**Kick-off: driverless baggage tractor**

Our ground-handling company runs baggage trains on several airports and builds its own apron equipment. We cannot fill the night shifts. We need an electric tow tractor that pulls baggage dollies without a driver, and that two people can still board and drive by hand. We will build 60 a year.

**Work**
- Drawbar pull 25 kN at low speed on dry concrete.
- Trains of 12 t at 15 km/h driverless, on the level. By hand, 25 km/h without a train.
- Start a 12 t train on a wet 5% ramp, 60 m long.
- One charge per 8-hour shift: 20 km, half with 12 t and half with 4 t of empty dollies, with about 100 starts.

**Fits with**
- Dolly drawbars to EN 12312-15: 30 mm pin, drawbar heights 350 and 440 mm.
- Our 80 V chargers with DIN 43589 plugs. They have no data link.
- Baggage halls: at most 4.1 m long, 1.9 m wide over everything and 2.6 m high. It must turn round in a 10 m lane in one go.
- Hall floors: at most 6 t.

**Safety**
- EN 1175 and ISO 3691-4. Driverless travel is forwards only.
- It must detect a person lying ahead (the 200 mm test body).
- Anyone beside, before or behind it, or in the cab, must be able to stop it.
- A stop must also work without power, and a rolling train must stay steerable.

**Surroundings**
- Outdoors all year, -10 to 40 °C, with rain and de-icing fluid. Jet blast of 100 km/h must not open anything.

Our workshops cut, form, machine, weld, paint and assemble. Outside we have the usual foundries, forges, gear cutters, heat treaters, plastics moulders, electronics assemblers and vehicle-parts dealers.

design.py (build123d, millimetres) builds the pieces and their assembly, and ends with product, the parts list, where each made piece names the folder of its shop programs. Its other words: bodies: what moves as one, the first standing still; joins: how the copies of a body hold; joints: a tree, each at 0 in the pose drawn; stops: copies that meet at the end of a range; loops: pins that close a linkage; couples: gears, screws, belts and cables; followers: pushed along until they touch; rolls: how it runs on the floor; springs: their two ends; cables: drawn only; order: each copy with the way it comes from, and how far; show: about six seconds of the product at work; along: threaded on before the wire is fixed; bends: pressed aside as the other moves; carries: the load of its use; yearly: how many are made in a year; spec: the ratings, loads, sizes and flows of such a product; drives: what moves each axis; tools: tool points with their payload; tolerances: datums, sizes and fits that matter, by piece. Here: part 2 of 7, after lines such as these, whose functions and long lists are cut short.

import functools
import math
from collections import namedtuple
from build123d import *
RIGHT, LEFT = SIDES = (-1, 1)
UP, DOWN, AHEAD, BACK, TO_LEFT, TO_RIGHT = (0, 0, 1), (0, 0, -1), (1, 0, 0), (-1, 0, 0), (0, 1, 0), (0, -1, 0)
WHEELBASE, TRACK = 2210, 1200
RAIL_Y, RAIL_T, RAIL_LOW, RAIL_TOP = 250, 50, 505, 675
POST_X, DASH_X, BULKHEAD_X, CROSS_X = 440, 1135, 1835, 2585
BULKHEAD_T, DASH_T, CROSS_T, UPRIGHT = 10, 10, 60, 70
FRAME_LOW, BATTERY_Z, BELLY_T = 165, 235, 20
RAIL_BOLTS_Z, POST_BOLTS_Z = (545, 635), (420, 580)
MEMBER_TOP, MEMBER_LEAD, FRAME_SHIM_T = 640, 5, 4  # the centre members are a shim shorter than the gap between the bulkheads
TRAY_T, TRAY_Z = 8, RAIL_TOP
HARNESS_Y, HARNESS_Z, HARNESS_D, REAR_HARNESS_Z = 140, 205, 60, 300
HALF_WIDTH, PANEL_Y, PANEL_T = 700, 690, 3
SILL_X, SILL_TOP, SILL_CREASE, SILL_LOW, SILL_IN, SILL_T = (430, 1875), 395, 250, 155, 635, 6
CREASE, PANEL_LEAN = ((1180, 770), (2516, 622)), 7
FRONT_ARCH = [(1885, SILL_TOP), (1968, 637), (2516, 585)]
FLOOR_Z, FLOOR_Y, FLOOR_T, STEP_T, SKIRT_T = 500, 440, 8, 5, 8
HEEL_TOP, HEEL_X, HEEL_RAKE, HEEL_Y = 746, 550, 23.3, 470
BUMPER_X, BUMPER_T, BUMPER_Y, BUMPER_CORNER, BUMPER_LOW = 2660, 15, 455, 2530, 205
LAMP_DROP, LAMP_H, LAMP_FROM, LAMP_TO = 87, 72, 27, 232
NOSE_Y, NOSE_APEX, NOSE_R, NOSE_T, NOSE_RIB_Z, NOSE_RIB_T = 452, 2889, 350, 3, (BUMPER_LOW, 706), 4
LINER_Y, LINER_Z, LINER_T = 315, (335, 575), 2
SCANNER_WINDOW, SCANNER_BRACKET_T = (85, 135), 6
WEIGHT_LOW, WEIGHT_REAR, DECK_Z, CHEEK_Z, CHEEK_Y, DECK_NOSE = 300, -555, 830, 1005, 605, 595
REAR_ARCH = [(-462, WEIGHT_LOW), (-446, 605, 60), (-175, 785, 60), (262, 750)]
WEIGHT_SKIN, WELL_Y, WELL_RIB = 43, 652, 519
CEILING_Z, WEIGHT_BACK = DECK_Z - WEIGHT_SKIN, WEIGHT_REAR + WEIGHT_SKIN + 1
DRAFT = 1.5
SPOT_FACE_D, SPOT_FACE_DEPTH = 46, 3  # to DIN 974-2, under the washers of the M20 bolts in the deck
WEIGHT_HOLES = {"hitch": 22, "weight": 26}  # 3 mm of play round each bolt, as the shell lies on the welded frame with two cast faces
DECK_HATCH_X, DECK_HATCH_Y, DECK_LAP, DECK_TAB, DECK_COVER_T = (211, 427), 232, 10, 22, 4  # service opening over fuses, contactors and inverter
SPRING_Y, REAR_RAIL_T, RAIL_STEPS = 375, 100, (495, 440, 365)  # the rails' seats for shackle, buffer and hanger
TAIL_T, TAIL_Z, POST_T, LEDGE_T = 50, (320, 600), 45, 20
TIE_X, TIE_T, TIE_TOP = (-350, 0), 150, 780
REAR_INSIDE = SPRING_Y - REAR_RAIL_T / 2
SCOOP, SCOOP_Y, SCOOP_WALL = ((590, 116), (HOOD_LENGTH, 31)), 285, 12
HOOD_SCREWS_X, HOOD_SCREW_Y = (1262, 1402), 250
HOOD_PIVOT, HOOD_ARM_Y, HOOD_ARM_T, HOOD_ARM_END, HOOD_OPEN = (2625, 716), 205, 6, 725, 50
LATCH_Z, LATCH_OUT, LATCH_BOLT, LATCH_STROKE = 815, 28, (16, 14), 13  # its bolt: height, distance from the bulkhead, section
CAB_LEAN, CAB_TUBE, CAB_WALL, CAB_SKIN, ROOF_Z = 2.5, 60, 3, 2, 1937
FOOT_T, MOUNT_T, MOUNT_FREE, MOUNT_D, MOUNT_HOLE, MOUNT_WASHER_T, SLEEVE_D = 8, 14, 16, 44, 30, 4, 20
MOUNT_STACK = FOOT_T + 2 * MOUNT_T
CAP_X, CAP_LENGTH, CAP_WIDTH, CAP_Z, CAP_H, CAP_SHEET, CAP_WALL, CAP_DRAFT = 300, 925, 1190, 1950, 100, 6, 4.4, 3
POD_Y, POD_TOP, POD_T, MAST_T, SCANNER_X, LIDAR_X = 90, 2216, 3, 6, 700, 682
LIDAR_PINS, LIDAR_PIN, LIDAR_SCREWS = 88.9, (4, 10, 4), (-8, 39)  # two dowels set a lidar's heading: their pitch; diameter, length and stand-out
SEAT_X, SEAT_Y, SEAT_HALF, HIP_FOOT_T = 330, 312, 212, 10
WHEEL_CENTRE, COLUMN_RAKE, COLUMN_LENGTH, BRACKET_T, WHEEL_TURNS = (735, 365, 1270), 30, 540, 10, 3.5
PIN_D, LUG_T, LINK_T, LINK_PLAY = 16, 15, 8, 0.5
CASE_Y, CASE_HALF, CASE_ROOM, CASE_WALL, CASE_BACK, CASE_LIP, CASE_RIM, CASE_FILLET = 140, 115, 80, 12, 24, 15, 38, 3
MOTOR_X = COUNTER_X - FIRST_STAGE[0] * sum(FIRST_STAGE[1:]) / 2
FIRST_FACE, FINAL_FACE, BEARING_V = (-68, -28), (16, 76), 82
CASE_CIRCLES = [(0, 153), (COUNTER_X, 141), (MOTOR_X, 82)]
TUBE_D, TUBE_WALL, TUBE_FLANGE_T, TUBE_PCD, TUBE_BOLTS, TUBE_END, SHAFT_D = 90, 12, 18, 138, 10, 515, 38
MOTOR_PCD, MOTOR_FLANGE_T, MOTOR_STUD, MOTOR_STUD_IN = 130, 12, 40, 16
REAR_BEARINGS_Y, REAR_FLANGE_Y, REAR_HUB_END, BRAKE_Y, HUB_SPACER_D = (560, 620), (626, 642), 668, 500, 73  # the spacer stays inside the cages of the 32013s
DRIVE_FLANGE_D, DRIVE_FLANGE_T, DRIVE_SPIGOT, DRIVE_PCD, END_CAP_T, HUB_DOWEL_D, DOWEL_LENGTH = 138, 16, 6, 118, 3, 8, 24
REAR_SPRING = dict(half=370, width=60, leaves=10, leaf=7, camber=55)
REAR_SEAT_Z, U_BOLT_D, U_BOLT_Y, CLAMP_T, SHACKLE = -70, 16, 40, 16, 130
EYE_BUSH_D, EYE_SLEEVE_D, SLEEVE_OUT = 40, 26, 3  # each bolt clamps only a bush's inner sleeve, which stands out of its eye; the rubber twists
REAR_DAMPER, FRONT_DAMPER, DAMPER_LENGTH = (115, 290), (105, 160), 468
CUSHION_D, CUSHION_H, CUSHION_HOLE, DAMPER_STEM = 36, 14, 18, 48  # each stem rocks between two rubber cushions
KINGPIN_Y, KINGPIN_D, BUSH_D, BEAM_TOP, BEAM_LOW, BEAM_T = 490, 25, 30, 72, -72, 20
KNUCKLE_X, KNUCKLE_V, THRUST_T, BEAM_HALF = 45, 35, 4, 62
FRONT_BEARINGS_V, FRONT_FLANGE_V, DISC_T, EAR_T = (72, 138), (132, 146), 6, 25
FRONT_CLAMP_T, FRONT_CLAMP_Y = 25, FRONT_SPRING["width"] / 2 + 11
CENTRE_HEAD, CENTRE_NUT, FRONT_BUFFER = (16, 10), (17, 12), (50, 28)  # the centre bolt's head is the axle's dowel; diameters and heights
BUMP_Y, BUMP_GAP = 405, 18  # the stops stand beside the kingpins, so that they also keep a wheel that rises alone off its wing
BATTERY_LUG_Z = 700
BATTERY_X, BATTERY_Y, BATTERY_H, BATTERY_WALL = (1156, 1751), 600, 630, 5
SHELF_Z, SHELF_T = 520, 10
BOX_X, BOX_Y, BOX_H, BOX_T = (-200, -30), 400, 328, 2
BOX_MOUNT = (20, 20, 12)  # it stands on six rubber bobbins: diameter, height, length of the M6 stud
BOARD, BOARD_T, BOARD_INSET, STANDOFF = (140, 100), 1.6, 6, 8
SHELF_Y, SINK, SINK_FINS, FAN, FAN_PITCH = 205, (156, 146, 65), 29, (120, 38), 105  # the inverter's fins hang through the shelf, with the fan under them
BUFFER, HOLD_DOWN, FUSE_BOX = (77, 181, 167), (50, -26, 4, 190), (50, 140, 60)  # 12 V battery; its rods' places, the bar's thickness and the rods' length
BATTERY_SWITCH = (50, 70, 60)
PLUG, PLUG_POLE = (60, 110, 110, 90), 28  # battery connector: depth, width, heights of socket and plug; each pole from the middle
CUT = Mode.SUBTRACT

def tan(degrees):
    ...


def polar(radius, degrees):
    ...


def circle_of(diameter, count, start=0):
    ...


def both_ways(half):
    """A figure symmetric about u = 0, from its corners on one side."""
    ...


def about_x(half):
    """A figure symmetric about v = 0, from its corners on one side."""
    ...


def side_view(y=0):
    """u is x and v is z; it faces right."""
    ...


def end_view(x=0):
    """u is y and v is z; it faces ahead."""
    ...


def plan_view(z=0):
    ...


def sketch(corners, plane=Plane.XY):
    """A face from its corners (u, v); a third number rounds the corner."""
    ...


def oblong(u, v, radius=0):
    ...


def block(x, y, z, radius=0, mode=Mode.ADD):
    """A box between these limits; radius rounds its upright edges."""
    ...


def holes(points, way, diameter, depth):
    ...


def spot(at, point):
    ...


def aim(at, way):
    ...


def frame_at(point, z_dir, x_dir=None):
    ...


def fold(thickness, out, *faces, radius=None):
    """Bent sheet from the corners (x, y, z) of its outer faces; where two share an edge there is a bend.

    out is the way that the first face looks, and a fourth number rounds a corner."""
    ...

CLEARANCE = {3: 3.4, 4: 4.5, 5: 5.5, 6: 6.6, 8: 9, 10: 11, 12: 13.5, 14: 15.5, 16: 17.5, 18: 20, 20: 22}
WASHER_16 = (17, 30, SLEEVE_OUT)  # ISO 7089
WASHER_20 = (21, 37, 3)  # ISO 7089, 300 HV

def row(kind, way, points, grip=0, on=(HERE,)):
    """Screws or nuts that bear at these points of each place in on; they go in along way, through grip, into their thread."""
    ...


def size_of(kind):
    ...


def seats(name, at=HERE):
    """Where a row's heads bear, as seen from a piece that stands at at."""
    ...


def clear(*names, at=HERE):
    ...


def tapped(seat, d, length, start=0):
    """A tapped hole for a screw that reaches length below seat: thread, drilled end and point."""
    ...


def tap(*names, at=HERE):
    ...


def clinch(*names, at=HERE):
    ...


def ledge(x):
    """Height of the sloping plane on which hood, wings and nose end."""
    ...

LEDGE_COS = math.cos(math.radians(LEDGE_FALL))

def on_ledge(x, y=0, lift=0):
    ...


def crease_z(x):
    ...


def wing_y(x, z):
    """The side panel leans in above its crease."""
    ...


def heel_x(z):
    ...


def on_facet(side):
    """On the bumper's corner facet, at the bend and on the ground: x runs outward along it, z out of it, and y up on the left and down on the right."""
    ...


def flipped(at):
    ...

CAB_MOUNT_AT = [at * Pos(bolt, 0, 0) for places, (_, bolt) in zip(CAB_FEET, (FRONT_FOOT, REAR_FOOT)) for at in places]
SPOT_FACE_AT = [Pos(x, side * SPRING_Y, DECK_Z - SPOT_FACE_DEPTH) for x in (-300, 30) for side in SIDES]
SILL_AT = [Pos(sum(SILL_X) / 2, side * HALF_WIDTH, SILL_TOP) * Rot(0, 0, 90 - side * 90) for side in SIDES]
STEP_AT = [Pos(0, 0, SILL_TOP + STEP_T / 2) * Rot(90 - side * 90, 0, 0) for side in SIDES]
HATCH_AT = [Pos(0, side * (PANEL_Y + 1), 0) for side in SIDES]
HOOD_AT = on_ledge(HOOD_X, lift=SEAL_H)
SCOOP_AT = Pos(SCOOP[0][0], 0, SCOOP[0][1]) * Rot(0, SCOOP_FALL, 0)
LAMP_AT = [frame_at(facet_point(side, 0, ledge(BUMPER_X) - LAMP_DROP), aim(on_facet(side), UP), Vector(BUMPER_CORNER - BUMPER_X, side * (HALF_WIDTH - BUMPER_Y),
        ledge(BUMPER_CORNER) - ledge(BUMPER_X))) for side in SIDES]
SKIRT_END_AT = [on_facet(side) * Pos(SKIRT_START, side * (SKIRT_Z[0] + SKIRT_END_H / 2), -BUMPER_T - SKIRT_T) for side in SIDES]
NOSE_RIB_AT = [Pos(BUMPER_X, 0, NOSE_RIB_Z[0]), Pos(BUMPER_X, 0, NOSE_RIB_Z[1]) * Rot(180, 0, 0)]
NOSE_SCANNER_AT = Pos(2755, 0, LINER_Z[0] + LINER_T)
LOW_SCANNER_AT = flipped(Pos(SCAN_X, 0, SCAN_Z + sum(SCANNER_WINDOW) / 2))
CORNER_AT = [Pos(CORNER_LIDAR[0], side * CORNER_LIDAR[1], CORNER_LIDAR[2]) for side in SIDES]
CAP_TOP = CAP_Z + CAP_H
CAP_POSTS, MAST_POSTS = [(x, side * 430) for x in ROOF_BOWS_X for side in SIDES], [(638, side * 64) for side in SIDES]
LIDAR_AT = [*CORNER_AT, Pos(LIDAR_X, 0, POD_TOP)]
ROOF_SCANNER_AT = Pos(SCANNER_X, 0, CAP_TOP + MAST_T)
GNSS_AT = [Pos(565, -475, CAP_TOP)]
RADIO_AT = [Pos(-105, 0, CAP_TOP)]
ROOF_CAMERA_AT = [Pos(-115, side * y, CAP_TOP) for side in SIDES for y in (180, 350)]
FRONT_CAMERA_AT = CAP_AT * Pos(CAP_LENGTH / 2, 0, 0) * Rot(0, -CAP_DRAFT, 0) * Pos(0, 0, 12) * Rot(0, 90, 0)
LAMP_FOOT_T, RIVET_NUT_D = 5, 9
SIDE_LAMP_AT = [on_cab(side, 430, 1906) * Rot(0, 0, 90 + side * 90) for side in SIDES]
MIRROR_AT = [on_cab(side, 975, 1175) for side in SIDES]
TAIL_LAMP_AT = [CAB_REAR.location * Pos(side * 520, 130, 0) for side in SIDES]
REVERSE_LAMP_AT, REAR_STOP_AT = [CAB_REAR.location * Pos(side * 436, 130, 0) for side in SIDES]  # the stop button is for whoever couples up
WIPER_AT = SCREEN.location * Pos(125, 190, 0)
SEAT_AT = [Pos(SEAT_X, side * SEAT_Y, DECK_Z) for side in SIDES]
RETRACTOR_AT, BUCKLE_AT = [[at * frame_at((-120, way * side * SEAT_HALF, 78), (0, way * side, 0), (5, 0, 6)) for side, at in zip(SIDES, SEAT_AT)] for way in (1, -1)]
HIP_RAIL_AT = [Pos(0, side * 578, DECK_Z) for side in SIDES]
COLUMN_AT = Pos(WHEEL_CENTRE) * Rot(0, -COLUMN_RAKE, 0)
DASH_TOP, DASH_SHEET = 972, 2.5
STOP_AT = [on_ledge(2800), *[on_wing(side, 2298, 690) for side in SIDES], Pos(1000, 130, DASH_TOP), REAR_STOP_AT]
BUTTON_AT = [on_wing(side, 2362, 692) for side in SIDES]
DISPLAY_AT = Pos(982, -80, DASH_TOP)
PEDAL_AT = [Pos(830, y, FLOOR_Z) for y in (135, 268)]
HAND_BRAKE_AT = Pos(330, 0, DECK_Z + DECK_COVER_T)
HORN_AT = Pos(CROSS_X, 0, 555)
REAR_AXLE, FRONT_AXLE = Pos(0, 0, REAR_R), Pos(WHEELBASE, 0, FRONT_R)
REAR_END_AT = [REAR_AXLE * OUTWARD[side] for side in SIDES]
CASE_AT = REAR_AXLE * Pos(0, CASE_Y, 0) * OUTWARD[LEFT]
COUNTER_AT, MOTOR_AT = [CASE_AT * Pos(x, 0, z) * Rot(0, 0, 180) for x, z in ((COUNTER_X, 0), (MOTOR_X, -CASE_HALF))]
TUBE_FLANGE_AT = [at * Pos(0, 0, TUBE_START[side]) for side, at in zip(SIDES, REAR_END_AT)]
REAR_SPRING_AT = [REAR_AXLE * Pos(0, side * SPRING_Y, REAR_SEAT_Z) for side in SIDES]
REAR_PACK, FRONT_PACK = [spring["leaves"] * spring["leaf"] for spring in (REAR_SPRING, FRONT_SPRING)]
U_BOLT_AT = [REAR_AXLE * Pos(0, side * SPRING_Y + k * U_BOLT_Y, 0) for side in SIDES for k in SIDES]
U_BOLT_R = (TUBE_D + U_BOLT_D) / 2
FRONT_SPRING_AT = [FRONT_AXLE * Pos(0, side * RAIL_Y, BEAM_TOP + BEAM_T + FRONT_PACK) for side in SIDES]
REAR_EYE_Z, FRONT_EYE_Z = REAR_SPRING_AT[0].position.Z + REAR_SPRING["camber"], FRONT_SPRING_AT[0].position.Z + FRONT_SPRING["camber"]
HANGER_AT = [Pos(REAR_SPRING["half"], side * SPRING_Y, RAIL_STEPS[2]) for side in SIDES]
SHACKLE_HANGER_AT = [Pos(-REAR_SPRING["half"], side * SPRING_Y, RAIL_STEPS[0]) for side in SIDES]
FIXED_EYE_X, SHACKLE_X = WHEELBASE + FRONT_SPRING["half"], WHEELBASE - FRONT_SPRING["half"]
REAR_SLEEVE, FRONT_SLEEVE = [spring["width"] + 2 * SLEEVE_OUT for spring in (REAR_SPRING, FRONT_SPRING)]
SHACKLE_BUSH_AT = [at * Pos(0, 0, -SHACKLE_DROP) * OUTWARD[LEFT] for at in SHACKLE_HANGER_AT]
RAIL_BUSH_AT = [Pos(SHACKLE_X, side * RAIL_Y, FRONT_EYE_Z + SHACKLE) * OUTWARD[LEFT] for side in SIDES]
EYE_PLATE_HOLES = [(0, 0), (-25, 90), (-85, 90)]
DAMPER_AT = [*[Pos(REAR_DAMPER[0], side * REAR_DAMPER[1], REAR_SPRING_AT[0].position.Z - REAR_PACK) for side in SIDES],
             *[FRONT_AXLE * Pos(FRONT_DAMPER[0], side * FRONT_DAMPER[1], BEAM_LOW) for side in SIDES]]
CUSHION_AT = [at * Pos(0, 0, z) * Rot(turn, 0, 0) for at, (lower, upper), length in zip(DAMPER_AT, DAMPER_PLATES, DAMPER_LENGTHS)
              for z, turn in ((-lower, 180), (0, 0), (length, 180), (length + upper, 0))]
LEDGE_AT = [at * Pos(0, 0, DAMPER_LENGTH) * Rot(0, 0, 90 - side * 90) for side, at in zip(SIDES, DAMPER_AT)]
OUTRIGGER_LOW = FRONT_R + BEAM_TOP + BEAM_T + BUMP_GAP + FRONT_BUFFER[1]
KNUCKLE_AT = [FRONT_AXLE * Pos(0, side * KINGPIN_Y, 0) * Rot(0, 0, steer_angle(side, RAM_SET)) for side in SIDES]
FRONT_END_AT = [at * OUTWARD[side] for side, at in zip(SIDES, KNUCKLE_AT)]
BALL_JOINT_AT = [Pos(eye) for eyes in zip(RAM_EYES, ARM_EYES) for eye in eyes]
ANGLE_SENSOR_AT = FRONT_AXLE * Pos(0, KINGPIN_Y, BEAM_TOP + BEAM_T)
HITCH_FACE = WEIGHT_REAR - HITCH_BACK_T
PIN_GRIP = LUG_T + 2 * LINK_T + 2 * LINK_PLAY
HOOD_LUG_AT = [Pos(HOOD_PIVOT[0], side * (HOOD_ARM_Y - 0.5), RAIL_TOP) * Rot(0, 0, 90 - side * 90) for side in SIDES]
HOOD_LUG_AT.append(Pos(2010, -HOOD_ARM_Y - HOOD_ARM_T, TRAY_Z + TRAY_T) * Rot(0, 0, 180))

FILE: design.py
LATCH_AT = Pos(BULKHEAD_X + BULKHEAD_T + LATCH_OUT, -HOOD_ARM_Y - HOOD_ARM_T - 3, LATCH_Z)

# Electrics
BATTERY_AT = Pos(sum(BATTERY_X) / 2, 0, BATTERY_Z)
PLUG_AT = Pos(BULKHEAD_X - PLUG[0] / 2, -360, 810)
INVERTER_AT = Pos(315, -98, SHELF_Z)
FAN_AT = INVERTER_AT * Pos(0, 0, -SINK[2]) * Rot(180, 0, 0)
CONTACTOR_AT = Pos(315, 133, SHELF_Z)
TRAY_TOP = TRAY_Z + TRAY_T
PUMP_AT, CONVERTER_AT, BRAKE_UNIT_AT = Pos(2020, 400, TRAY_TOP), Pos(2020, -400, TRAY_TOP), Pos(2020, 20, TRAY_TOP)
BUFFER_AT = Pos(2204, -455, TRAY_TOP)
FUSE_BOX_AT, BATTERY_SWITCH_AT = [Pos(BULKHEAD_X + BULKHEAD_T, y, 830) for y in (-110, 130)]
HOLD_DOWN_AT = [BUFFER_AT * Pos(x, HOLD_DOWN[1], -TRAY_T) for x in (-HOLD_DOWN[0], HOLD_DOWN[0])]
RELEASE_WAY = [(DASH_X, -640, 700), (BULKHEAD_X, -640, LATCH_Z)]  # the hood's cable, through the bulkheads
ROAD_CAMERA_AT = [Pos(CROSS_X, side * 160, 340) for side in SIDES]
BOX_AT = Pos(sum(BOX_X) / 2, 0, DECK_Z + BOX_MOUNT[1])
BOX_MOUNT_AT = [BOX_AT * Pos(x, y, -BOX_MOUNT[1]) for x in (-62, 62) for y in (-362, 129, 362)]
BOX_FLOOR = BOX_AT * Pos(0, 0, BOX_T)
COMPUTER_AT, SAFETY_AT, ROUTER_AT = BOX_FLOOR * Pos(0, 242, 0), BOX_FLOOR * Pos(0, 33, 0), BOX_FLOOR * Pos(0, -85, 0)
DECK_GROMMET = (BOX_AT.position.X, -305, DECK_Z)
BOARD_AT = BOX_FLOOR * Pos(0, -200, STANDOFF - BOX_T) * Rot(0, 0, 90)
JUNCTION_AT = [Pos(2285, 0, TRAY_TOP), frame_at((DASH_X, 60, 815), BACK, DOWN), Pos(200, 0, ROOF_Z)]
LANES, PLUG_LANE, RISER_X, HOSE_DROP, FLOOR_HOLES = (-HARNESS_Y, 0, HARNESS_Y), PLUG_AT.position.Y, 1892, (WHEELBASE + 52, 335), [(1085, 60), (1085, 250)]
NOSE_LEAD_Z, WING_LEAD, CORNER_LEAD, WIPER_LEAD, MAST_LEAD, POD_LEAD, BOX_LEAD_Z = 440, (2415, 640), (-25, -24), (1038, 60), 575, 598, 296
ROOF_GROMMET, CAMERA_LEAD, BASE_LEAD = (-135, -535), 715, -8
BOARD_HOLES = [(i * (BOARD[0] / 2 - BOARD_INSET), k * (BOARD[1] / 2 - BOARD_INSET)) for i in (-1, 0, 1) for k in SIDES]


def grid(xs, ys, zs):
    return [(x, y, z) for x in xs for y in ys for z in zs]


def pair(half):
    return -half, half


def round_z(diameter, count, z, start=0):
    return [(u, v, z) for u, v in circle_of(diameter, count, start)]


CASE_BOLTS = [Vector(CASE_CIRCLES[k][0], 0) + Vector(polar(CASE_CIRCLES[k][1] + 27, side * angle)) for k, angle in ((0, 22), (0, 66), (0, 96), (1, 104),
        (2, 116), (2, 160)) for side in SIDES]
CASE_DOWELS = [(*polar(CASE_CIRCLES[0][1] + 27, 44), 0), (MOTOR_X + polar(CASE_CIRCLES[2][1] + 27, 138)[0], -polar(CASE_CIRCLES[2][1] + 27, 138)[1], 0)]
CASE_SLOT_AT = frame_at(CASE_DOWELS[0], UP, Vector(CASE_DOWELS[0]) - Vector(CASE_DOWELS[1]))
MOTOR_STUD_AT = [MOTOR_AT * Pos(p) for p in round_z(MOTOR_PCD, 4, MOTOR_STUD_IN, 45)]
HUB_DOWELS = round_z(DRIVE_PCD, 4, REAR_HUB_END, 22.5)
BRAKE_SLOT = oblong((-30, 13), pair(7), 4)
SKIRT_SCREWS, HAND_BRAKE_BOLT = ((60, 285), (215, 255)), 70
GROMMET_AT = {  # by the size of the hole
    20: [Pos(*WIPER_LEAD, DASH_TOP), Pos(CAMERA_LEAD, 0, ROOF_Z), *[on_ledge(WING_LEAD[0], side * WING_LEAD[1]) for side in SIDES]],
    36: [BOX_AT * frame_at((0, side * BOX_Y, BOX_LEAD_Z), (0, side, 0)) for side in SIDES],
    48: [BOX_AT * Pos(0, DECK_GROMMET[1], BOX_T), Pos(*ROOF_GROMMET, ROOF_Z)],
    70: [Pos(*p, FLOOR_Z) for p in FLOOR_HOLES],
}
HOOD_SCREWS = [(x - SCOOP[0][0], side * HOOD_SCREW_Y, 0) for side in SIDES for x in HOOD_SCREWS_X]
POD_SCREWS = ((654, 2185), (654, 2140), (523, 2095))
HANGER_OUT = REAR_SLEEVE / 2 + LINK_T
LIDAR_PIN_AT = [at * Pos(x, 0, -LIDAR_PIN[2]) for at in LIDAR_AT for x in pair(LIDAR_PINS / 2)]

# Hexagon bolts are class 10.9 and their nuts class 10. All threads that have no tab washer go in with thread locker.
# The gear case, its flanges, the motor's face and the hubs' flanges and caps are closed with liquid gasket.
ROWS = {
    "posts": row("Bolt M20x120", BACK, grid([POST_X + BULKHEAD_T + UPRIGHT], pair(RAIL_Y), POST_BOLTS_Z)),
    "rails rear": row("Bolt M20x120", AHEAD, grid([BULKHEAD_X - UPRIGHT], pair(RAIL_Y), RAIL_BOLTS_Z)),
    "rails front": row("Bolt M20x120", BACK, grid([BUMPER_X], pair(RAIL_Y), RAIL_BOLTS_Z)),
    "belly": row("Bolt M16x45", UP, grid((650, 1050, 1640), pair(RAIL_Y), [FRAME_LOW - BELLY_T])),
    "hitch": row("Bolt M16x90", AHEAD, grid([HITCH_FACE], pair(125), (350, 440, 560))),
    "weight": row("Bolt M20x80", DOWN, [(0, 0, WASHER_20[2])], on=SPOT_FACE_AT),
    "tray": row("Bolt M10x25", DOWN, grid((1890, 2340), pair(RAIL_Y), [TRAY_TOP])),
    "battery": row("Bolt M12x30", DOWN, grid([BULKHEAD_X - UPRIGHT / 2], pair(RAIL_Y), [BATTERY_LUG_Z + 6])),
    "heel": row("Screw M6x12", DOWN, grid([heel_x(FLOOR_Z) + 22], (-330, 0, 330), [FLOOR_Z + 2])),
    "steps": row("Screw M6x12", DOWN, grid((590, 780), pair(660), [SILL_TOP + STEP_T]) + grid((760, 1000), pair(FLOOR_Y + 40), [SILL_TOP + STEP_T])),
    "hatch right": row("Screw M5x8", TO_LEFT, [(1075, -1, 452), (1452, -1, 460), (1558, -1, 703), (1198, -1, 738)], 2 + PANEL_T, HATCH_AT[:1]),
    "hatch left": row("Screw M5x8", TO_RIGHT, [(1075, 1, 452), (1452, 1, 460), (1558, 1, 703), (1198, 1, 738)], 2 + PANEL_T, HATCH_AT[1:]),
    "lamps": row("Screw M5x12", UP, [(x, y, -BUMPER_T - 6) for x, y in ((LAMP_TO - 50, -LAMP_H / 2 - 12), (LAMP_TO - 50, LAMP_H / 2 + 12))], on=LAMP_AT),
    "skirts": row("Screw M8x25", DOWN, [(0, 0, 0)], on=[on_facet(side) * Pos(run, side * z, 2) for side in SIDES for run, z in SKIRT_SCREWS]),
    "skirt ends": row("Screw M6x16", DOWN, grid([28], pair(28), [SKIRT_T]), on=SKIRT_END_AT),
    "nose": row("Bolt M8x30", AHEAD, grid([-BUMPER_T], pair(110), [20]), on=NOSE_RIB_AT),
    "nose nuts": row("Nut M8", BACK, grid([NOSE_RIB_T], pair(110), [20]), on=NOSE_RIB_AT),
    "liner": row("Screw M6x16", BACK, grid([BUMPER_X + LINER_T], pair(150), (390, 520))),
    "nose scanner": row("Screw M6x12", UP, grid([0], pair(35), [-LINER_T]), LINER_T, [NOSE_SCANNER_AT]),
    "low scanner": row("Screw M6x16", UP, grid([0], pair(35), [-SCANNER_BRACKET_T]), SCANNER_BRACKET_T, [LOW_SCANNER_AT]),
    "scanner bracket": row("Bolt M8x20", AHEAD, grid([BUMPER_X - BUMPER_T - SCANNER_BRACKET_T], pair(74), [250])),
    "road cameras": row("Bolt M8x20", AHEAD, grid([-6], pair(48), [0]), on=ROAD_CAMERA_AT),
    "corners": row("Screw M6x20", DOWN, [(0, 0, 0)], 10 + PANEL_T, [on_ledge(x, side * 638, 10) for side in SIDES for x in (2338, 2374)]),
    "corner lidars": row("Screw M6x16", UP, grid(LIDAR_SCREWS[:1], pair(LIDAR_SCREWS[1]), [-8]), 8, CORNER_AT),
    "under scanners": row("Screw M6x16", DOWN, grid([25], pair(20), [-14]), 8, CORNER_AT),
    "roof lidar": row("Screw M6x12", UP, grid(LIDAR_SCREWS[:1], pair(LIDAR_SCREWS[1]), [-POD_T]), POD_T, LIDAR_AT[2:]),
    "hood": row("Screw M6x12", DOWN, HOOD_SCREWS, on=[HOOD_AT * SCOOP_AT]),
    "latch": row("Screw M6x12", BACK, grid([4 - LATCH_OUT], [-36], pair(28)), on=[LATCH_AT]),
    "hood lugs": row("Bolt M8x16", DOWN, grid([0], (-36, -60), [HOOD_ARM_T]), on=HOOD_LUG_AT),
    "plug": row("Screw M6x20", BACK, grid([PLUG[0] / 2 + BULKHEAD_T], pair(35), [-18]), BULKHEAD_T, [PLUG_AT]),
    "fuse box": row("Screw M6x12", BACK, grid([4], pair(FUSE_BOX[1] / 2 + 12), [0]), on=[FUSE_BOX_AT]),
    "battery switch": row("Screw M6x12", BACK, grid([4], pair(BATTERY_SWITCH[1] / 2 + 12), [0]), on=[BATTERY_SWITCH_AT]),
    "hold-down": row("Nut M6", DOWN, [(0, 0, TRAY_T + BUFFER[2] + HOLD_DOWN[2])], HOLD_DOWN[2], HOLD_DOWN_AT),
    "horn": row("Bolt M8x16", AHEAD, [(-3, 0, 62)], on=[HORN_AT]),
    "cab front": row("Bolt M12x60", DOWN, [(0, 0, MOUNT_STACK + MOUNT_WASHER_T)], on=CAB_MOUNT_AT[:2]),
    "cab nuts": row("Nut M12", UP, [(0, 0, -SILL_T)], SILL_T, CAB_MOUNT_AT[:2]),
    "cab rear": row("Bolt M12x60", DOWN, [(0, 0, MOUNT_STACK + MOUNT_WASHER_T)], on=CAB_MOUNT_AT[2:]),
    "cap top": row("Screw M8x20", DOWN, [(x, y, CAP_TOP) for x, y in CAP_POSTS]),
    "mast posts": row("Screw M8x25", DOWN, [(x, y, CAP_TOP + MAST_T) for x, y in MAST_POSTS]),
    "mast": row("Screw M6x12", UP, grid([520], pair(55), [CAP_TOP - CAP_WALL])),
    "roof scanner": row("Screw M6x20", UP, grid([-20], pair(35), [-MAST_T - CAP_WALL]), MAST_T + CAP_WALL, [ROOF_SCANNER_AT]),
    "pod right": row("Screw M5x8", TO_LEFT, [(x, -POD_Y, z) for x, z in POD_SCREWS]),
    "pod left": row("Screw M5x8", TO_RIGHT, [(x, POD_Y, z) for x, z in POD_SCREWS]),
    "gnss": row("Screw M6x16", UP, grid([20], pair(30), [-CAP_WALL]), CAP_WALL, GNSS_AT),
    "radio": row("Screw M6x16", UP, [(15, 0, -CAP_WALL)], CAP_WALL, RADIO_AT),
    "roof cameras": row("Screw M6x16", UP, grid([8], pair(13), [-CAP_WALL]), CAP_WALL, ROOF_CAMERA_AT),
    "front camera": row("Screw M6x12", UP, grid([0], pair(15), [-CAP_WALL]), CAP_WALL, [FRONT_CAMERA_AT]),
    "side lamps": row("Screw M6x20", DOWN, grid(pair(62), [0], [LAMP_FOOT_T]), on=SIDE_LAMP_AT),
    "mirrors": row("Screw M6x12", UP, grid([0], pair(22), [-CAB_SKIN]), CAB_SKIN, MIRROR_AT),
    "tail lamps": row("Screw M6x12", UP, grid([0], pair(45), [-CAB_SKIN]), CAB_SKIN, [*TAIL_LAMP_AT, REVERSE_LAMP_AT]),
    "wiper": row("Screw M6x12", DOWN, grid(pair(45), [-30], [0]), CAB_SKIN, [WIPER_AT]),
    "seats": row("Bolt M8x20", DOWN, grid(pair(150), pair(230), [5]), on=SEAT_AT),
    "belts": row("Bolt M10x20", DOWN, [(0, 0, 4)], 4, [at for places in zip(RETRACTOR_AT, BUCKLE_AT) for at in places]),
    "deck cover": row("Screw M6x16", DOWN, grid([x + k for x, k in zip(DECK_HATCH_X, pair(DECK_LAP + DECK_TAB / 2))], pair(45), [DECK_Z + DECK_COVER_T])),
    "hip rails": row("Bolt M10x25", DOWN, grid((-15, 455), [0], [HIP_FOOT_T]), on=HIP_RAIL_AT),
    "column bracket": row("Bolt M8x20", BACK, grid([DASH_X + DASH_T], [WHEEL_CENTRE[1] + k for k in pair(45)], (912, 945))),
    "column": row("Bolt M10x35", UP, round_z(136, 4, -COLUMN_LENGTH - BRACKET_T - 8, 45), BRACKET_T + 8, [COLUMN_AT]),
    "column cover": row("Screw M5x12", AHEAD, grid([-48], [0], (-190, -300)), 4, [COLUMN_AT]),
    "steering wheel": row("Nut M14", DOWN, [(0, 0, -42)], on=[COLUMN_AT]),
    "dash": row("Screw M6x20", BACK, grid([DASH_X + DASH_T], (-500, -130, 230), [DASH_TOP - 30]), DASH_T + DASH_SHEET),
    "display": row("Screw M6x12", UP, grid([0], pair(60), [-DASH_SHEET]), DASH_SHEET, [DISPLAY_AT]),
    "pedals": row("Screw M6x12", DOWN, grid([0], pair(52), [6]), on=PEDAL_AT),
    "master cylinder": row("Screw M8x20", DOWN, grid([-90], pair(26), [0]), FLOOR_T, PEDAL_AT[1:]),
    "hand brake": row("Bolt M8x20", DOWN, grid(pair(HAND_BRAKE_BOLT), [0], [5]), on=[HAND_BRAKE_AT]),
    "hand brake nuts": row("Nut M8", UP, grid(pair(HAND_BRAKE_BOLT), [0], [-DECK_COVER_T]), DECK_COVER_T, [HAND_BRAKE_AT]),
    "shelf": row("Bolt M10x20", BACK, grid([POST_X + BULKHEAD_T], pair(150), [SHELF_Z - 45])),
    "inverter": row("Bolt M8x25", UP, grid(pair(60), pair(92), [-SHELF_T]), SHELF_T, [INVERTER_AT]),
    "fan": row("Screw M4x10", DOWN, grid(pair(FAN_PITCH / 2), pair(FAN_PITCH / 2), [4]), 4, [FAN_AT]),
    "contactor": row("Bolt M8x25", UP, grid(pair(70), [0], [-SHELF_T]), SHELF_T, [CONTACTOR_AT]),
    "front bay": row("Bolt M8x16", DOWN, grid(pair(120), [0], [6]), on=[PUMP_AT, CONVERTER_AT, BRAKE_UNIT_AT]),
    **{f"{name} junction": row(f"Screw M6x{length}", UP, grid(pair(70), [0], [-wall]), wall, [at]) for name, length, wall,
       at in zip(("roof", "cab", "front"), (12, 20, 16), (CAB_SKIN, DASH_T, TRAY_T), JUNCTION_AT[::-1])},
    "box": row("Screw M6x8", DOWN, [(0, 0, BOX_MOUNT[1] + BOX_T)], BOX_T, BOX_MOUNT_AT),
    "box units": row("Screw M5x8", UP, grid(pair(40), [0], [-BOX_T]), BOX_T, [COMPUTER_AT, SAFETY_AT, ROUTER_AT]),
    "board": row("Screw M3x6", DOWN, [(x, y, BOARD_T) for x, y in BOARD_HOLES], on=[BOARD_AT]),
    "box lid": row("Screw M5x8", DOWN, grid(pair(45), pair(BOX_Y - 14), [BOX_H + BOX_T]), 2 * BOX_T, [BOX_AT]),
    "case": row("Bolt M10x30", DOWN, [(p.X, p.Y, CASE_LIP) for p in CASE_BOLTS], on=[CASE_AT]),
    "motor": row("Nut M10", UP, round_z(MOTOR_PCD, 4, -MOTOR_FLANGE_T, 45), MOTOR_FLANGE_T, [MOTOR_AT]),
    "final gear": row("Bolt M12x35", UP, round_z(178, 16, FINAL_FACE[0] - 14), on=[CASE_AT]),
    "tubes": row("Bolt M12x35", DOWN, round_z(TUBE_PCD, TUBE_BOLTS, TUBE_FLANGE_T, 90), on=TUBE_FLANGE_AT),
    "brakes": row("Bolt M12x20", DOWN, round_z(130, 8, BRAKE_Y + 6, 22.5), on=REAR_END_AT),
    "drive flanges": row("Bolt M10x35", DOWN, round_z(DRIVE_PCD, 8, REAR_HUB_END + DRIVE_FLANGE_T + END_CAP_T), on=REAR_END_AT),
    "shaft ends": row("Bolt M10x20", DOWN, [(0, 0, REAR_HUB_END + DRIVE_FLANGE_T + END_CAP_T)], on=REAR_END_AT),
    "u bolts": row(f"Nut M{U_BOLT_D}", UP, grid(pair(U_BOLT_R), [0], [REAR_SEAT_Z - REAR_PACK - CLAMP_T]), CLAMP_T, U_BOLT_AT),
    "centre bolts": row("Bolt M10x100", UP, [(0, 0, -REAR_PACK - CLAMP_T)], on=REAR_SPRING_AT),
    "hangers": row("Bolt M16x35", UP, grid(pair(42), [0], [-LINK_T]), on=HANGER_AT),
    "shackle hangers": row("Bolt M16x45", UP, grid(pair(50), [0], [-CLAMP_T]), on=SHACKLE_HANGER_AT),
    "front clamps": row("Bolt M12x90", DOWN, grid(pair(42), pair(FRONT_CLAMP_Y), [FRONT_CLAMP_T]), on=FRONT_SPRING_AT),
    "ball joints": row("Nut M16", UP, [(0, 0, -PIN_GRIP / 2 - WASHER_16[2])], on=BALL_JOINT_AT),
    "ram": row("Bolt M12x35", BACK, grid([BEAM_T / 2], pair(105), pair(24)), BEAM_T, [FRONT_AXLE]),
    "kingpins": row("Cap screw M10x50", BACK, [(KNUCKLE_X, 0, 0)], on=KNUCKLE_AT),
    "calipers": row("Bolt M12x45", UP, grid([105], pair(40), [KNUCKLE_V - EAR_T]), EAR_T, FRONT_END_AT),
    "angle sensor": row("Screw M6x16", DOWN, grid(pair(18), [-45], [6]), on=[ANGLE_SENSOR_AT]),
    **{name: row("Nut M12", DOWN, [(0, 0, CUSHION_H)], CUSHION_H, CUSHION_AT[first:first + 5:4]) for name, first in
       (("rear dampers", 0), ("rear damper tops", 3), ("front dampers", 8), ("front damper tops", 11))},
}


def through_bolts(name, kind, half, points):
    """Bolts across y, each with its nut; the heads are outboard."""
    ROWS[name] = row(kind, DOWN, [(0, 0, half)], on=[frame_at(p, (0, Vector(p).Y, 0)) for p in points])
    ROWS[name + " nuts"] = row(f"Nut M{size_of(kind)[0]}", UP, [(0, 0, -half)], on=ROWS[name].on)


through_bolts("rear eyes", "Bolt M16x100", HANGER_OUT, [(k * REAR_SPRING["half"], side * SPRING_Y, REAR_EYE_Z) for k in SIDES for side in SIDES])
through_bolts("rear shackles", "Bolt M16x100", HANGER_OUT, [at.position for at in SHACKLE_BUSH_AT])
through_bolts("front eyes", "Bolt M16x120", FRONT_SLEEVE / 2 + LINK_T, grid((SHACKLE_X, FIXED_EYE_X), pair(RAIL_Y), [FRONT_EYE_Z]))
through_bolts("front shackles", "Bolt M16x120", FRONT_SLEEVE / 2 + LINK_T, [at.position for at in RAIL_BUSH_AT])
through_bolts("eye plates", "Bolt M16x120", FRONT_SLEEVE / 2 + LINK_T,
              [(FIXED_EYE_X + u, y, FRONT_EYE_Z + v) for u, v in EYE_PLATE_HOLES[1:] for y in pair(RAIL_Y)])


# ---------------------------------------------------------------- frame
MEMBER_ENDS, MEMBER_SEATS = (POST_X + BULKHEAD_T + FRAME_SHIM_T, BULKHEAD_X), (POST_X + BULKHEAD_T + UPRIGHT, BULKHEAD_X - UPRIGHT)
MEMBER_SEATS_LOW = (POST_BOLTS_Z[0] - 40, RAIL_BOLTS_Z[0] - 40)

def make_centre_member(stock=0):
    """Its ends and the seats of the bolts' heads are ground flat and square, and the blank has stock there; chamfers lead the bulkheads over it."""
    (rear, front), (back, ahead), (back_low, ahead_low), lead, at = MEMBER_ENDS, MEMBER_SEATS, MEMBER_SEATS_LOW, MEMBER_LEAD, Pos(0, RAIL_Y, 0)
    with BuildPart() as member_:
        extrude(sketch([(rear + lead, MEMBER_TOP), (rear - stock, MEMBER_TOP - lead - stock), (rear - stock, FRAME_LOW), (front + stock, FRAME_LOW),
                        (front + stock, BATTERY_LUG_Z - lead - stock), (front - lead, BATTERY_LUG_Z), (ahead, BATTERY_LUG_Z), (ahead, BATTERY_Z, 10),
                        (back, BATTERY_Z, 30), (back, MEMBER_TOP)], side_view()), RAIL_T / 2, both=True)
        if stock:
            for x, out, low, top in ((back, stock, back_low, MEMBER_TOP), (ahead, -stock, ahead_low, BATTERY_LUG_Z)):
                extrude(sketch([(x, low), (x + out, low + 4 * stock), (x + out, top), (x, top)], side_view()), RAIL_T / 2, both=True)
        for name in ("posts", "rails rear"):
            for seat in seats(name, at):
                holes([spot(seat, (0, 0, stock))], aim(seat, DOWN), CLEARANCE[20], UPRIGHT + 2 * stock)
        tap("belly", "battery", at=at)
    return member_.part


def make_frame_shim():
    """It is cut from sheet of 1 to 8 mm to the gap that is measured behind a centre member, once that is bolted to the front bulkhead."""
    with BuildPart() as shim:
        extrude(sketch(oblong(pair(RAIL_T / 2), (RAIL_STEPS[2], MEMBER_TOP), 4), end_view(MEMBER_ENDS[0])), -FRAME_SHIM_T)
        clear("posts", at=Pos(0, RAIL_Y, 0))
    return shim.part


def make_front_rail():
    at = Pos(0, RAIL_Y, 0)
    with BuildPart() as rail:
        block((BULKHEAD_X + BULKHEAD_T, CROSS_X), pair(RAIL_T / 2), (RAIL_LOW, RAIL_TOP))
        tap("rails rear", "rails front", "tray", at=at)
        clear("eye plates", at=at)
        holes([(SHACKLE_X, -RAIL_T, FRONT_EYE_Z + SHACKLE)], TO_LEFT, EYE_BUSH_D, 2 * RAIL_T)
    return rail.part


def make_outrigger():
    """It is welded all round to a front rail, and carries the bump stop out over the beam's end."""
    root, land, (inner, outer) = RAIL_Y + RAIL_T / 2, 15, [BUMP_Y + k for k in pair(FRONT_BUFFER[0] / 2)]
    with BuildPart() as outrigger:
        extrude(sketch([(root, RAIL_LOW + land), (inner - 35, RAIL_LOW + land, 25), (inner, OUTRIGGER_LOW), (outer, OUTRIGGER_LOW), (outer - 10, 550, 40),
                        (root + 50, RAIL_TOP - land, 30), (root, RAIL_TOP - land)], end_view()), RAIL_T / 2, both=True)
        tapped(flipped(Pos(0, BUMP_Y, OUTRIGGER_LOW)), 10, 16)
    return outrigger.part


def make_cross_plate():
    with BuildPart() as plate:
        extrude(sketch(oblong(pair(395), (300, RAIL_TOP), 15), end_view(CROSS_X)), CROSS_T)
        clear("rails front")
        tap("road cameras", "hood lugs", "horn")
        holes([(CROSS_X, 0, NOSE_LEAD_Z)], AHEAD, 75, CROSS_T)  # scanner lead
    return plate.part


def make_belly_tie():
    with BuildPart() as tie:
        block((580, 1720), pair(520), (FRAME_LOW - BELLY_T, FRAME_LOW), 30)
        clear("belly")
    return tie.part


def make_rear_rail():
    """It arches over the axle; the counterweight lies on its upper edge."""
    (shackle, buffer, hanger), arch, rear, at = RAIL_STEPS, 570, WEIGHT_BACK + 3, Pos(0, SPRING_Y, 0)
    with BuildPart() as rail:
        extrude(sketch([(rear, TAIL_Z[0]), (WEIGHT_BACK + TAIL_T, TAIL_Z[0]), (-452, shackle, 10), (-290, shackle, 10), (-250, arch, 30), (-115, arch, 30),
                        (-60, buffer, 10), (60, buffer, 10), (115, arch, 30), (248, arch, 30), (295, hanger, 10), (POST_X, hanger), (POST_X, CEILING_Z),
                        (-355, CEILING_Z), (rear, 615)], side_view()), REAR_RAIL_T / 2, both=True)
        tap("hangers", "shackle hangers", "weight", at=at)
        tapped(Pos(0, 0, buffer) * Rot(180, 0, 0), 10, 16)  # bump stop
    return rail.part


def make_rear_tie():
    """Between the rails, over the drive unit; the harness comes down through its notch."""
    (rear, front), y, notch = TIE_X, REAR_INSIDE, (-165, -185)
    with BuildPart() as tie:
        extrude(sketch([(rear, -y), (notch[0], -y), (*notch, 20), (front, notch[1]), (front, y), (rear, y)], plan_view(TIE_TOP - TIE_T)), TIE_T)
    return tie.part


def make_tail_plate():
    with BuildPart() as plate:
        extrude(sketch(oblong(pair(REAR_INSIDE), TAIL_Z), end_view(WEIGHT_BACK)), TAIL_T)
        tap("hitch")
    return plate.part


def make_frame_post():
    """A centre member is bolted to it; its origin lies under those bolts."""
    with BuildPart() as post:
        extrude(sketch(oblong((-40, REAR_INSIDE - RAIL_Y), (RAIL_STEPS[2], TIE_TOP)), end_view()), POST_T / 2, both=True)
        holes(grid([-POST_T / 2], [0], POST_BOLTS_Z), AHEAD, size_of(ROWS["posts"].kind)[0], POST_T)
    return post.part


def make_damper_ledge():
    with BuildPart() as shelf:
        extrude(sketch(both_ways([(40, -32, 10), (40, REAR_INSIDE - REAR_DAMPER[1])])), LEDGE_T)
        holes([(0, 0, 0)], UP, CUSHION_HOLE, LEDGE_T)
    return shelf.part


def bulkhead_foot():
    """Half of a bulkhead where it fits inside the sill."""
    inside = HALF_WIDTH - SILL_T
    return [(SILL_IN - 2, FRAME_LOW), (inside, SILL_CREASE + 6), (inside, SILL_TOP - 16), (inside - 10, SILL_TOP - SILL_T)]


def bulkhead(x, thickness):
    top, inside = ledge(x + thickness) - PANEL_T - 2, PANEL_Y - PANEL_T
    half = [*bulkhead_foot(), (SILL_IN - 1, SILL_TOP - SILL_T), (SILL_IN - 1, SILL_TOP + 4), (inside, SILL_TOP + 4), (inside, crease_z(x) - 8),
            (wing_y(x, top - 6) - PANEL_T - 0.8, top - 6), (wing_y(x, top) - 10, top)]
    extrude(sketch(both_ways(half), end_view(x)), thickness)


def make_front_bulkhead():
    with BuildPart() as wall:
        bulkhead(BULKHEAD_X, BULKHEAD_T)
        clear("rails rear", "plug")
        tap("latch", "fuse box", "battery switch")
        holes(RELEASE_WAY[1:], AHEAD, 14, BULKHEAD_T)
        holes(grid([BULKHEAD_X], LANES, [HARNESS_Z]), AHEAD, HARNESS_D, BULKHEAD_T)
    return wall.part


def make_dash_bulkhead():
    with BuildPart() as wall:
        bulkhead(DASH_X, DASH_T)
        block((DASH_X, DASH_X + DASH_T), pair(590), (DASH_TOP - 20, ledge(DASH_X + DASH_T) - PANEL_T / LEDGE_COS))  # it carries the cowl plate
        for side in SIDES:
            block((DASH_X, DASH_X + DASH_T), [side * RAIL_Y + k for k in pair(RAIL_T / 2 + 2)], (0, BATTERY_Z + 2), mode=CUT)
        holes(grid([DASH_X], (*LANES, PLUG_LANE), [HARNESS_Z]), AHEAD, HARNESS_D, DASH_T)
        holes(RELEASE_WAY[:1], AHEAD, 14, DASH_T)
        clear("dash", "column bracket", "cab junction")
    return wall.part


def make_rear_bulkhead():
    with BuildPart() as wall:
        extrude(sketch(both_ways([*bulkhead_foot(), (FLOOR_Y + 10, SILL_TOP - SILL_T), (FLOOR_Y + 10, 660, 15)]), end_view(POST_X)), BULKHEAD_T)
        clear("posts", "shelf")
        holes(grid([POST_X], LANES, [REAR_HARNESS_Z]), AHEAD, HARNESS_D + 20, BULKHEAD_T)
    return wall.part


def make_equipment_tray():
    with BuildPart() as tray:
        extrude(sketch(about_x([(BULKHEAD_X + BULKHEAD_T + 3, 640, 10), (2400, 600, 30)]), plan_view(TRAY_Z)), TRAY_T)
        clear("tray", "front junction")
        tap("front bay", "hood lugs")
        holes([at.position for at in DAMPER_AT[2:]], UP, CUSHION_HOLE, TRAY_TOP)
        holes([at.position for at in HOLD_DOWN_AT], UP, 6, TRAY_T)
        holes(grid([RISER_X], pair(HARNESS_Y), [TRAY_Z]), UP, HARNESS_D + 10, TRAY_T)
        holes(grid(HOSE_DROP[:1], pair(HOSE_DROP[1]), [TRAY_Z]), UP, 30, TRAY_T)
    return tray.part


@functools.cache
def weight_outside():
    """The counterweight before arches and bay are cored out; its draft narrows it upward."""
    lean, low, deck_low = tan(DRAFT), WEIGHT_LOW, REAR_ARCH[-1][1]
    knee = (WEIGHT_REAR + (640 - low) * lean, 640)

    def trim(point, way):
        for side in SIDES:
            split(bisect_by=Plane((point[0], side * point[1], point[2]), z_dir=(way[0], side * way[1], way[2])), keep=Keep.BOTTOM)

    with BuildPart() as weight:
        extrude(sketch([(WEIGHT_REAR, low), (*knee, 60), (-245, CHEEK_Z, 12), (-5, CHEEK_Z, 12), (70, 885, 30), (360, DECK_Z + 5), (372, DECK_Z),
                        (DECK_NOSE - 4, DECK_Z, 20),
                        (DECK_NOSE + (deck_low - low) / 20, low)], side_view()), HALF_WIDTH, both=True)
        trim((0, HALF_WIDTH, low), (0, 1, lean))  # draft
        trim((-200, 687, 815), (0.01, 1, 0.115))  # the fender leans in above its crease
        trim((440, 690, deck_low), (0.8, 0.6, 0.06))  # corners of the deck
        trim((430, 688, deck_low + 3), (0.62, 0.55, 0.56))
        trim((WEIGHT_REAR + 35, HALF_WIDTH, low), (-0.7, 0.7, 0.04))  # bevels round the tail
        trim((knee[0] + 34, 691, knee[1] - 8), (-0.54, 0.72, 0.45))
        extrude(sketch(both_ways([(CHEEK_Y, DECK_Z, 5), (CHEEK_Y + 200 * lean, DECK_Z + 200)]), end_view(WEIGHT_REAR)), 1200, mode=CUT)
        block((WEIGHT_REAR, WEIGHT_REAR + 30), pair(165), (low, 600))  # hitch pad
    return weight.part


@functools.cache
def weight_casting():
    """Deck, rear wall and fenders in one even shell, open below."""
    low, deck_low, back, bury = WEIGHT_LOW, REAR_ARCH[-1][1], WEIGHT_BACK, 5
    (x0, z0), (x1, z1, r1), (x2, z2, r2), (x3, z3) = REAR_ARCH
    lip = (x1 + 0.83 * (x2 - x1), z1 + 0.83 * (z2 - z1))
    inside = sketch([(back, low - 1), (back, 628, 30), (-372, CEILING_Z, 30), (DECK_NOSE - 45, CEILING_Z, 15), (DECK_NOSE - 45, low - 1)], side_view())

    def arch(y, grow):
        return sketch([(x0 - grow, z0 - 1), (x1 - grow, z1 + grow / 2, r1), (x2 - grow / 3, z2 + grow, r2), (x3, z3), (x3, z0 - 1)], side_view(y))

    def rib_root(edge):
        points = [edge @ k for k in (0, 0.5, 1)]
        return all(abs(p.Y - points[0].Y) < 0.01 and abs(p.Y) < CHEEK_Y and inside.outer_wire().distance_to((p.X, 0, p.Z)) < 0.01 for p in points)

    with BuildPart() as hollow:
        extrude(inside, WELL_Y, both=True)
        for side in SIDES:
            extrude(sketch([(-440, 700), (-222, CHEEK_Z - 45, 15), (-28, CHEEK_Z - 45, 15), (45, 845, 30), (340, CEILING_Z + 8), (340, 700)],
                           side_view(side * (WELL_Y - 12))), 12, both=True)
            split(bisect_by=Plane((385, side * 690, deck_low), z_dir=(0.8, side * 0.6, 0.25)), keep=Keep.BOTTOM)
    with BuildPart() as weight:
        add(weight_outside())
        extrude(sketch([*REAR_ARCH, (DECK_NOSE + 50, deck_low), (DECK_NOSE + 50, low)], side_view()), HALF_WIDTH + 1, both=True, mode=CUT)
        for side in SIDES:
            loft([arch(side * 664, 0), arch(side * (HALF_WIDTH + 1), 30)], ruled=True, mode=CUT)
        add(hollow.part, mode=CUT)
        for side in SIDES:  # a rib and a liner close the back of each wheel arch
            extrude(sketch([(back - bury, low), (x0, low), (x1, z1, r1), lip, (lip[0], CEILING_Z + bury), (-385, CEILING_Z + bury), (back - bury, 635)],
                           side_view(side * WELL_RIB)), WEIGHT_SKIN / 2, both=True)
            liner = [(x0, low), (x1, z1, r1), lip, (lip[0] - 10, lip[1] + 15), (x1 - 17, z1 + 10, r1 + 18), (x0 - 18, low)]
            extrude(sketch(liner, side_view(side * WELL_RIB)), WELL_Y + bury - WELL_RIB, dir=(0, side, 0))
        fillet(weight.edges().filter_by(rib_root), 3)
        loft([sketch(oblong([x + k for x, k in zip(DECK_HATCH_X, pair(grow))], pair(DECK_HATCH_Y + grow), 25 + grow), plan_view(z))
              for z, grow in ((CEILING_Z - 1, 1.5), (DECK_Z + 1, 0))], ruled=True, mode=CUT)
    return weight.part


def make_counterweight():
    with BuildPart() as weight:
        add(weight_casting())
        holes([(at.position.X, at.position.Y, DECK_Z) for at in LEDGE_AT], DOWN, CUSHION_D + 4, WEIGHT_SKIN)  # for the dampers' upper cushions and nuts
        holes([DECK_GROMMET], DOWN, 50, WEIGHT_SKIN)  # harness to the control box
        holes([at.position for at in SPOT_FACE_AT], UP, SPOT_FACE_D, SPOT_FACE_DEPTH)
        for name, way in (("hitch", AHEAD), ("weight", DOWN)):
            holes([seat.position for seat in seats(name)], way, WEIGHT_HOLES[name], size_of(ROWS[name].kind)[1])
        tap("seats", "hip rails", "deck cover", "cab rear")
        for at in BOX_MOUNT_AT:
            tapped(at, 6, BOX_MOUNT[2])
    return weight.part


def make_deck_cover():
    """Its screws lie between the seats: with the driver's seat off, it slides out to the left with the hand brake, and bares the contactor box"""
    (rear, front), y, tab = [x + k for x, k in zip(DECK_HATCH_X, pair(DECK_LAP))], DECK_HATCH_Y + DECK_LAP, 60
    with BuildPart() as cover:
        extrude(sketch(about_x([(rear - DECK_TAB, tab, 8), (rear, tab, 4), (rear, y, 25), (front, y, 25), (front, tab, 4), (front + DECK_TAB, tab, 8)]),
                       plan_view(DECK_Z)), DECK_COVER_T)
        clear("deck cover", "hand brake")
    return cover.part


# ---------------------------------------------------------------- centre body and wings
def make_sill():
    half, drop = (SILL_X[1] - SILL_X[0]) / 2, SILL_TOP - SILL_CREASE
    section = [(SILL_IN - HALF_WIDTH, 0), (0, 0), (0, -drop), (SILL_IN - HALF_WIDTH, SILL_LOW - SILL_TOP)]
    top, face, chin = [[(-half, *a), (half, *a), (half, *b), (-half, *b)] for a, b in zip(section, section[1:])]
    with BuildPart() as sill:
        fold(SILL_T, TO_LEFT, face, top, chin)
        for at in SILL_AT:  # one pattern serves both sides
            tap("steps", at=at)
            clear("cab nuts", at=at)
    return sill.part


def make_floor():
    rear, foot = POST_X + BULKHEAD_T, SILL_TOP - FLOOR_T

    def strip(a, b):
        return [(rear, *a), (DASH_X, *a), (DASH_X, *b), (rear, *b)]

    with BuildPart() as floor:
        fold(FLOOR_T, UP, strip((-FLOOR_Y, FLOOR_Z), (FLOOR_Y, FLOOR_Z)), *[strip((side * FLOOR_Y, FLOOR_Z), (side * FLOOR_Y, SILL_TOP)) for side in SIDES],
             *[strip((side * FLOOR_Y, SILL_TOP), (side * (FLOOR_Y + 60), SILL_TOP)) for side in SIDES])
        for side in SIDES:
            block((rear - 10, rear + UPRIGHT + 20), [side * RAIL_Y + k for k in pair(RAIL_T / 2 + 3)], (foot, FLOOR_Z + 1), 5, CUT)
        holes([(*p, FLOOR_Z) for p in FLOOR_HOLES], DOWN, 70, FLOOR_T)
        extrude(sketch(BRAKE_SLOT, Plane(PEDAL_AT[1])), -FLOOR_T, mode=CUT)
        tap("heel", "steps", "pedals")
        clear("master cylinder")
    return floor.part


def make_step_plate():
    inner, outer = FLOOR_Y + 12, PANEL_Y - 9
    with BuildPart() as step:
        extrude(sketch([(470, inner, 5), (DASH_X - 12, inner, 5), (DASH_X - 12, 618, 5), (810, 618, 5), (810, outer, 5), (470, outer, 5)]), STEP_T / 2,
                both=True)
        holes([(x + (y - 520) * -0.5, y, -STEP_T) for y in (520, 555, 590) for x in range(720, 1000, 45)] + grid(range(630, 760, 45), (625, 655), [-STEP_T]),
              UP, 14, 2 * STEP_T)  # grip pattern
        clear("steps", at=STEP_AT[1])
    return step.part


def make_heel_panel():
    low, back, outer = SILL_TOP + STEP_T + 2, 180, PANEL_Y - 10

    def edge(y, z, behind=0):
        return heel_x(z) - behind, y, z

    sole = FLOOR_Z + 2
    with BuildPart() as panel:
        fold(2, AHEAD, [edge(-HEEL_Y, HEEL_TOP), edge(HEEL_Y, HEEL_TOP), edge(HEEL_Y, sole), edge(-HEEL_Y, sole)],
             [edge(-400, sole), edge(400, sole), (heel_x(sole) + 36, 400, sole, 4), (heel_x(sole) + 36, -400, sole, 4)],
             *[[edge(side * HEEL_Y, HEEL_TOP), edge(side * outer, HEEL_TOP, back), edge(side * outer, low, back), edge(side * (HEEL_Y + 7), low, 6),
                edge(side * HEEL_Y, sole)] for side in SIDES])
        clear("heel")
    return panel.part


def make_arch_strip(side):
    y, top = side * (PANEL_Y - 4), HEEL_TOP
    rear_top, rear_low = (262, top), (SILL_X[0] + 2, SILL_TOP + 3)
    with BuildPart() as strip:
        fold(PANEL_T, (0, side, 0), [(rear_top[0], y, top), (366, y, top), (517, y, SILL_TOP), (rear_low[0] + 12, y, SILL_TOP), (rear_low[0], y, rear_low[1])],
             [(rear_top[0], y, top), (rear_low[0], y, rear_low[1]), (rear_low[0], side * 470, rear_low[1]), (rear_top[0], side * 470, top)])
    return strip.part


def wing_point(side, x, z):
    return x, side * wing_y(x, z), z


def make_side_panel(side):
    y, rear, front = side * PANEL_Y, CREASE[0][0], CREASE[1][0]
    lower = [(x, y, z) for x, z in ((1017, SILL_TOP), *FRONT_ARCH, *CREASE[::-1])]
    top = [wing_point(side, x, ledge(x)) for x in (rear + 7, front)]
    with BuildPart() as panel:
        fold(PANEL_T, (0, side, 0), lower, [lower[-1], lower[-2], *top[::-1]],
             [*top, *[(x, side * inner, ledge(x)) for x, inner in ((front, 385), (2320, 565), (1790, 608), (rear + 7, 608))]],
             [lower[1], lower[2], (FRONT_ARCH[1][0], side * 650, FRONT_ARCH[1][1]), (FRONT_ARCH[0][0], side * 650, SILL_TOP)])
        extrude(sketch([(1125, 485, 15), (1420, 490, 15), (1505, 675, 15), (1215, 700, 15)], side_view(y)), 5, both=True, mode=CUT)  # behind the hatch
        extrude(sketch(oblong((1556, 1786), (443, 467), 4), side_view(y)), 5, both=True, mode=CUT)  # battery vent
        extrude(sketch(oblong((1546, 1550), (415, 553)), side_view(y)), 5, both=True, mode=CUT)
        for at in (STOP_AT[1 + (side > 0)], BUTTON_AT[side > 0]):
            holes([spot(at, (0, 0, 1))], aim(at, DOWN), 22.5, 5)  # IEC 60947-5-1
        clinch("hatch right" if side == RIGHT else "hatch left", "corners")
        holes([on_ledge(WING_LEAD[0], side * WING_LEAD[1]).position], aim(HOOD_AT, DOWN), 20, PANEL_T)
    return panel.part
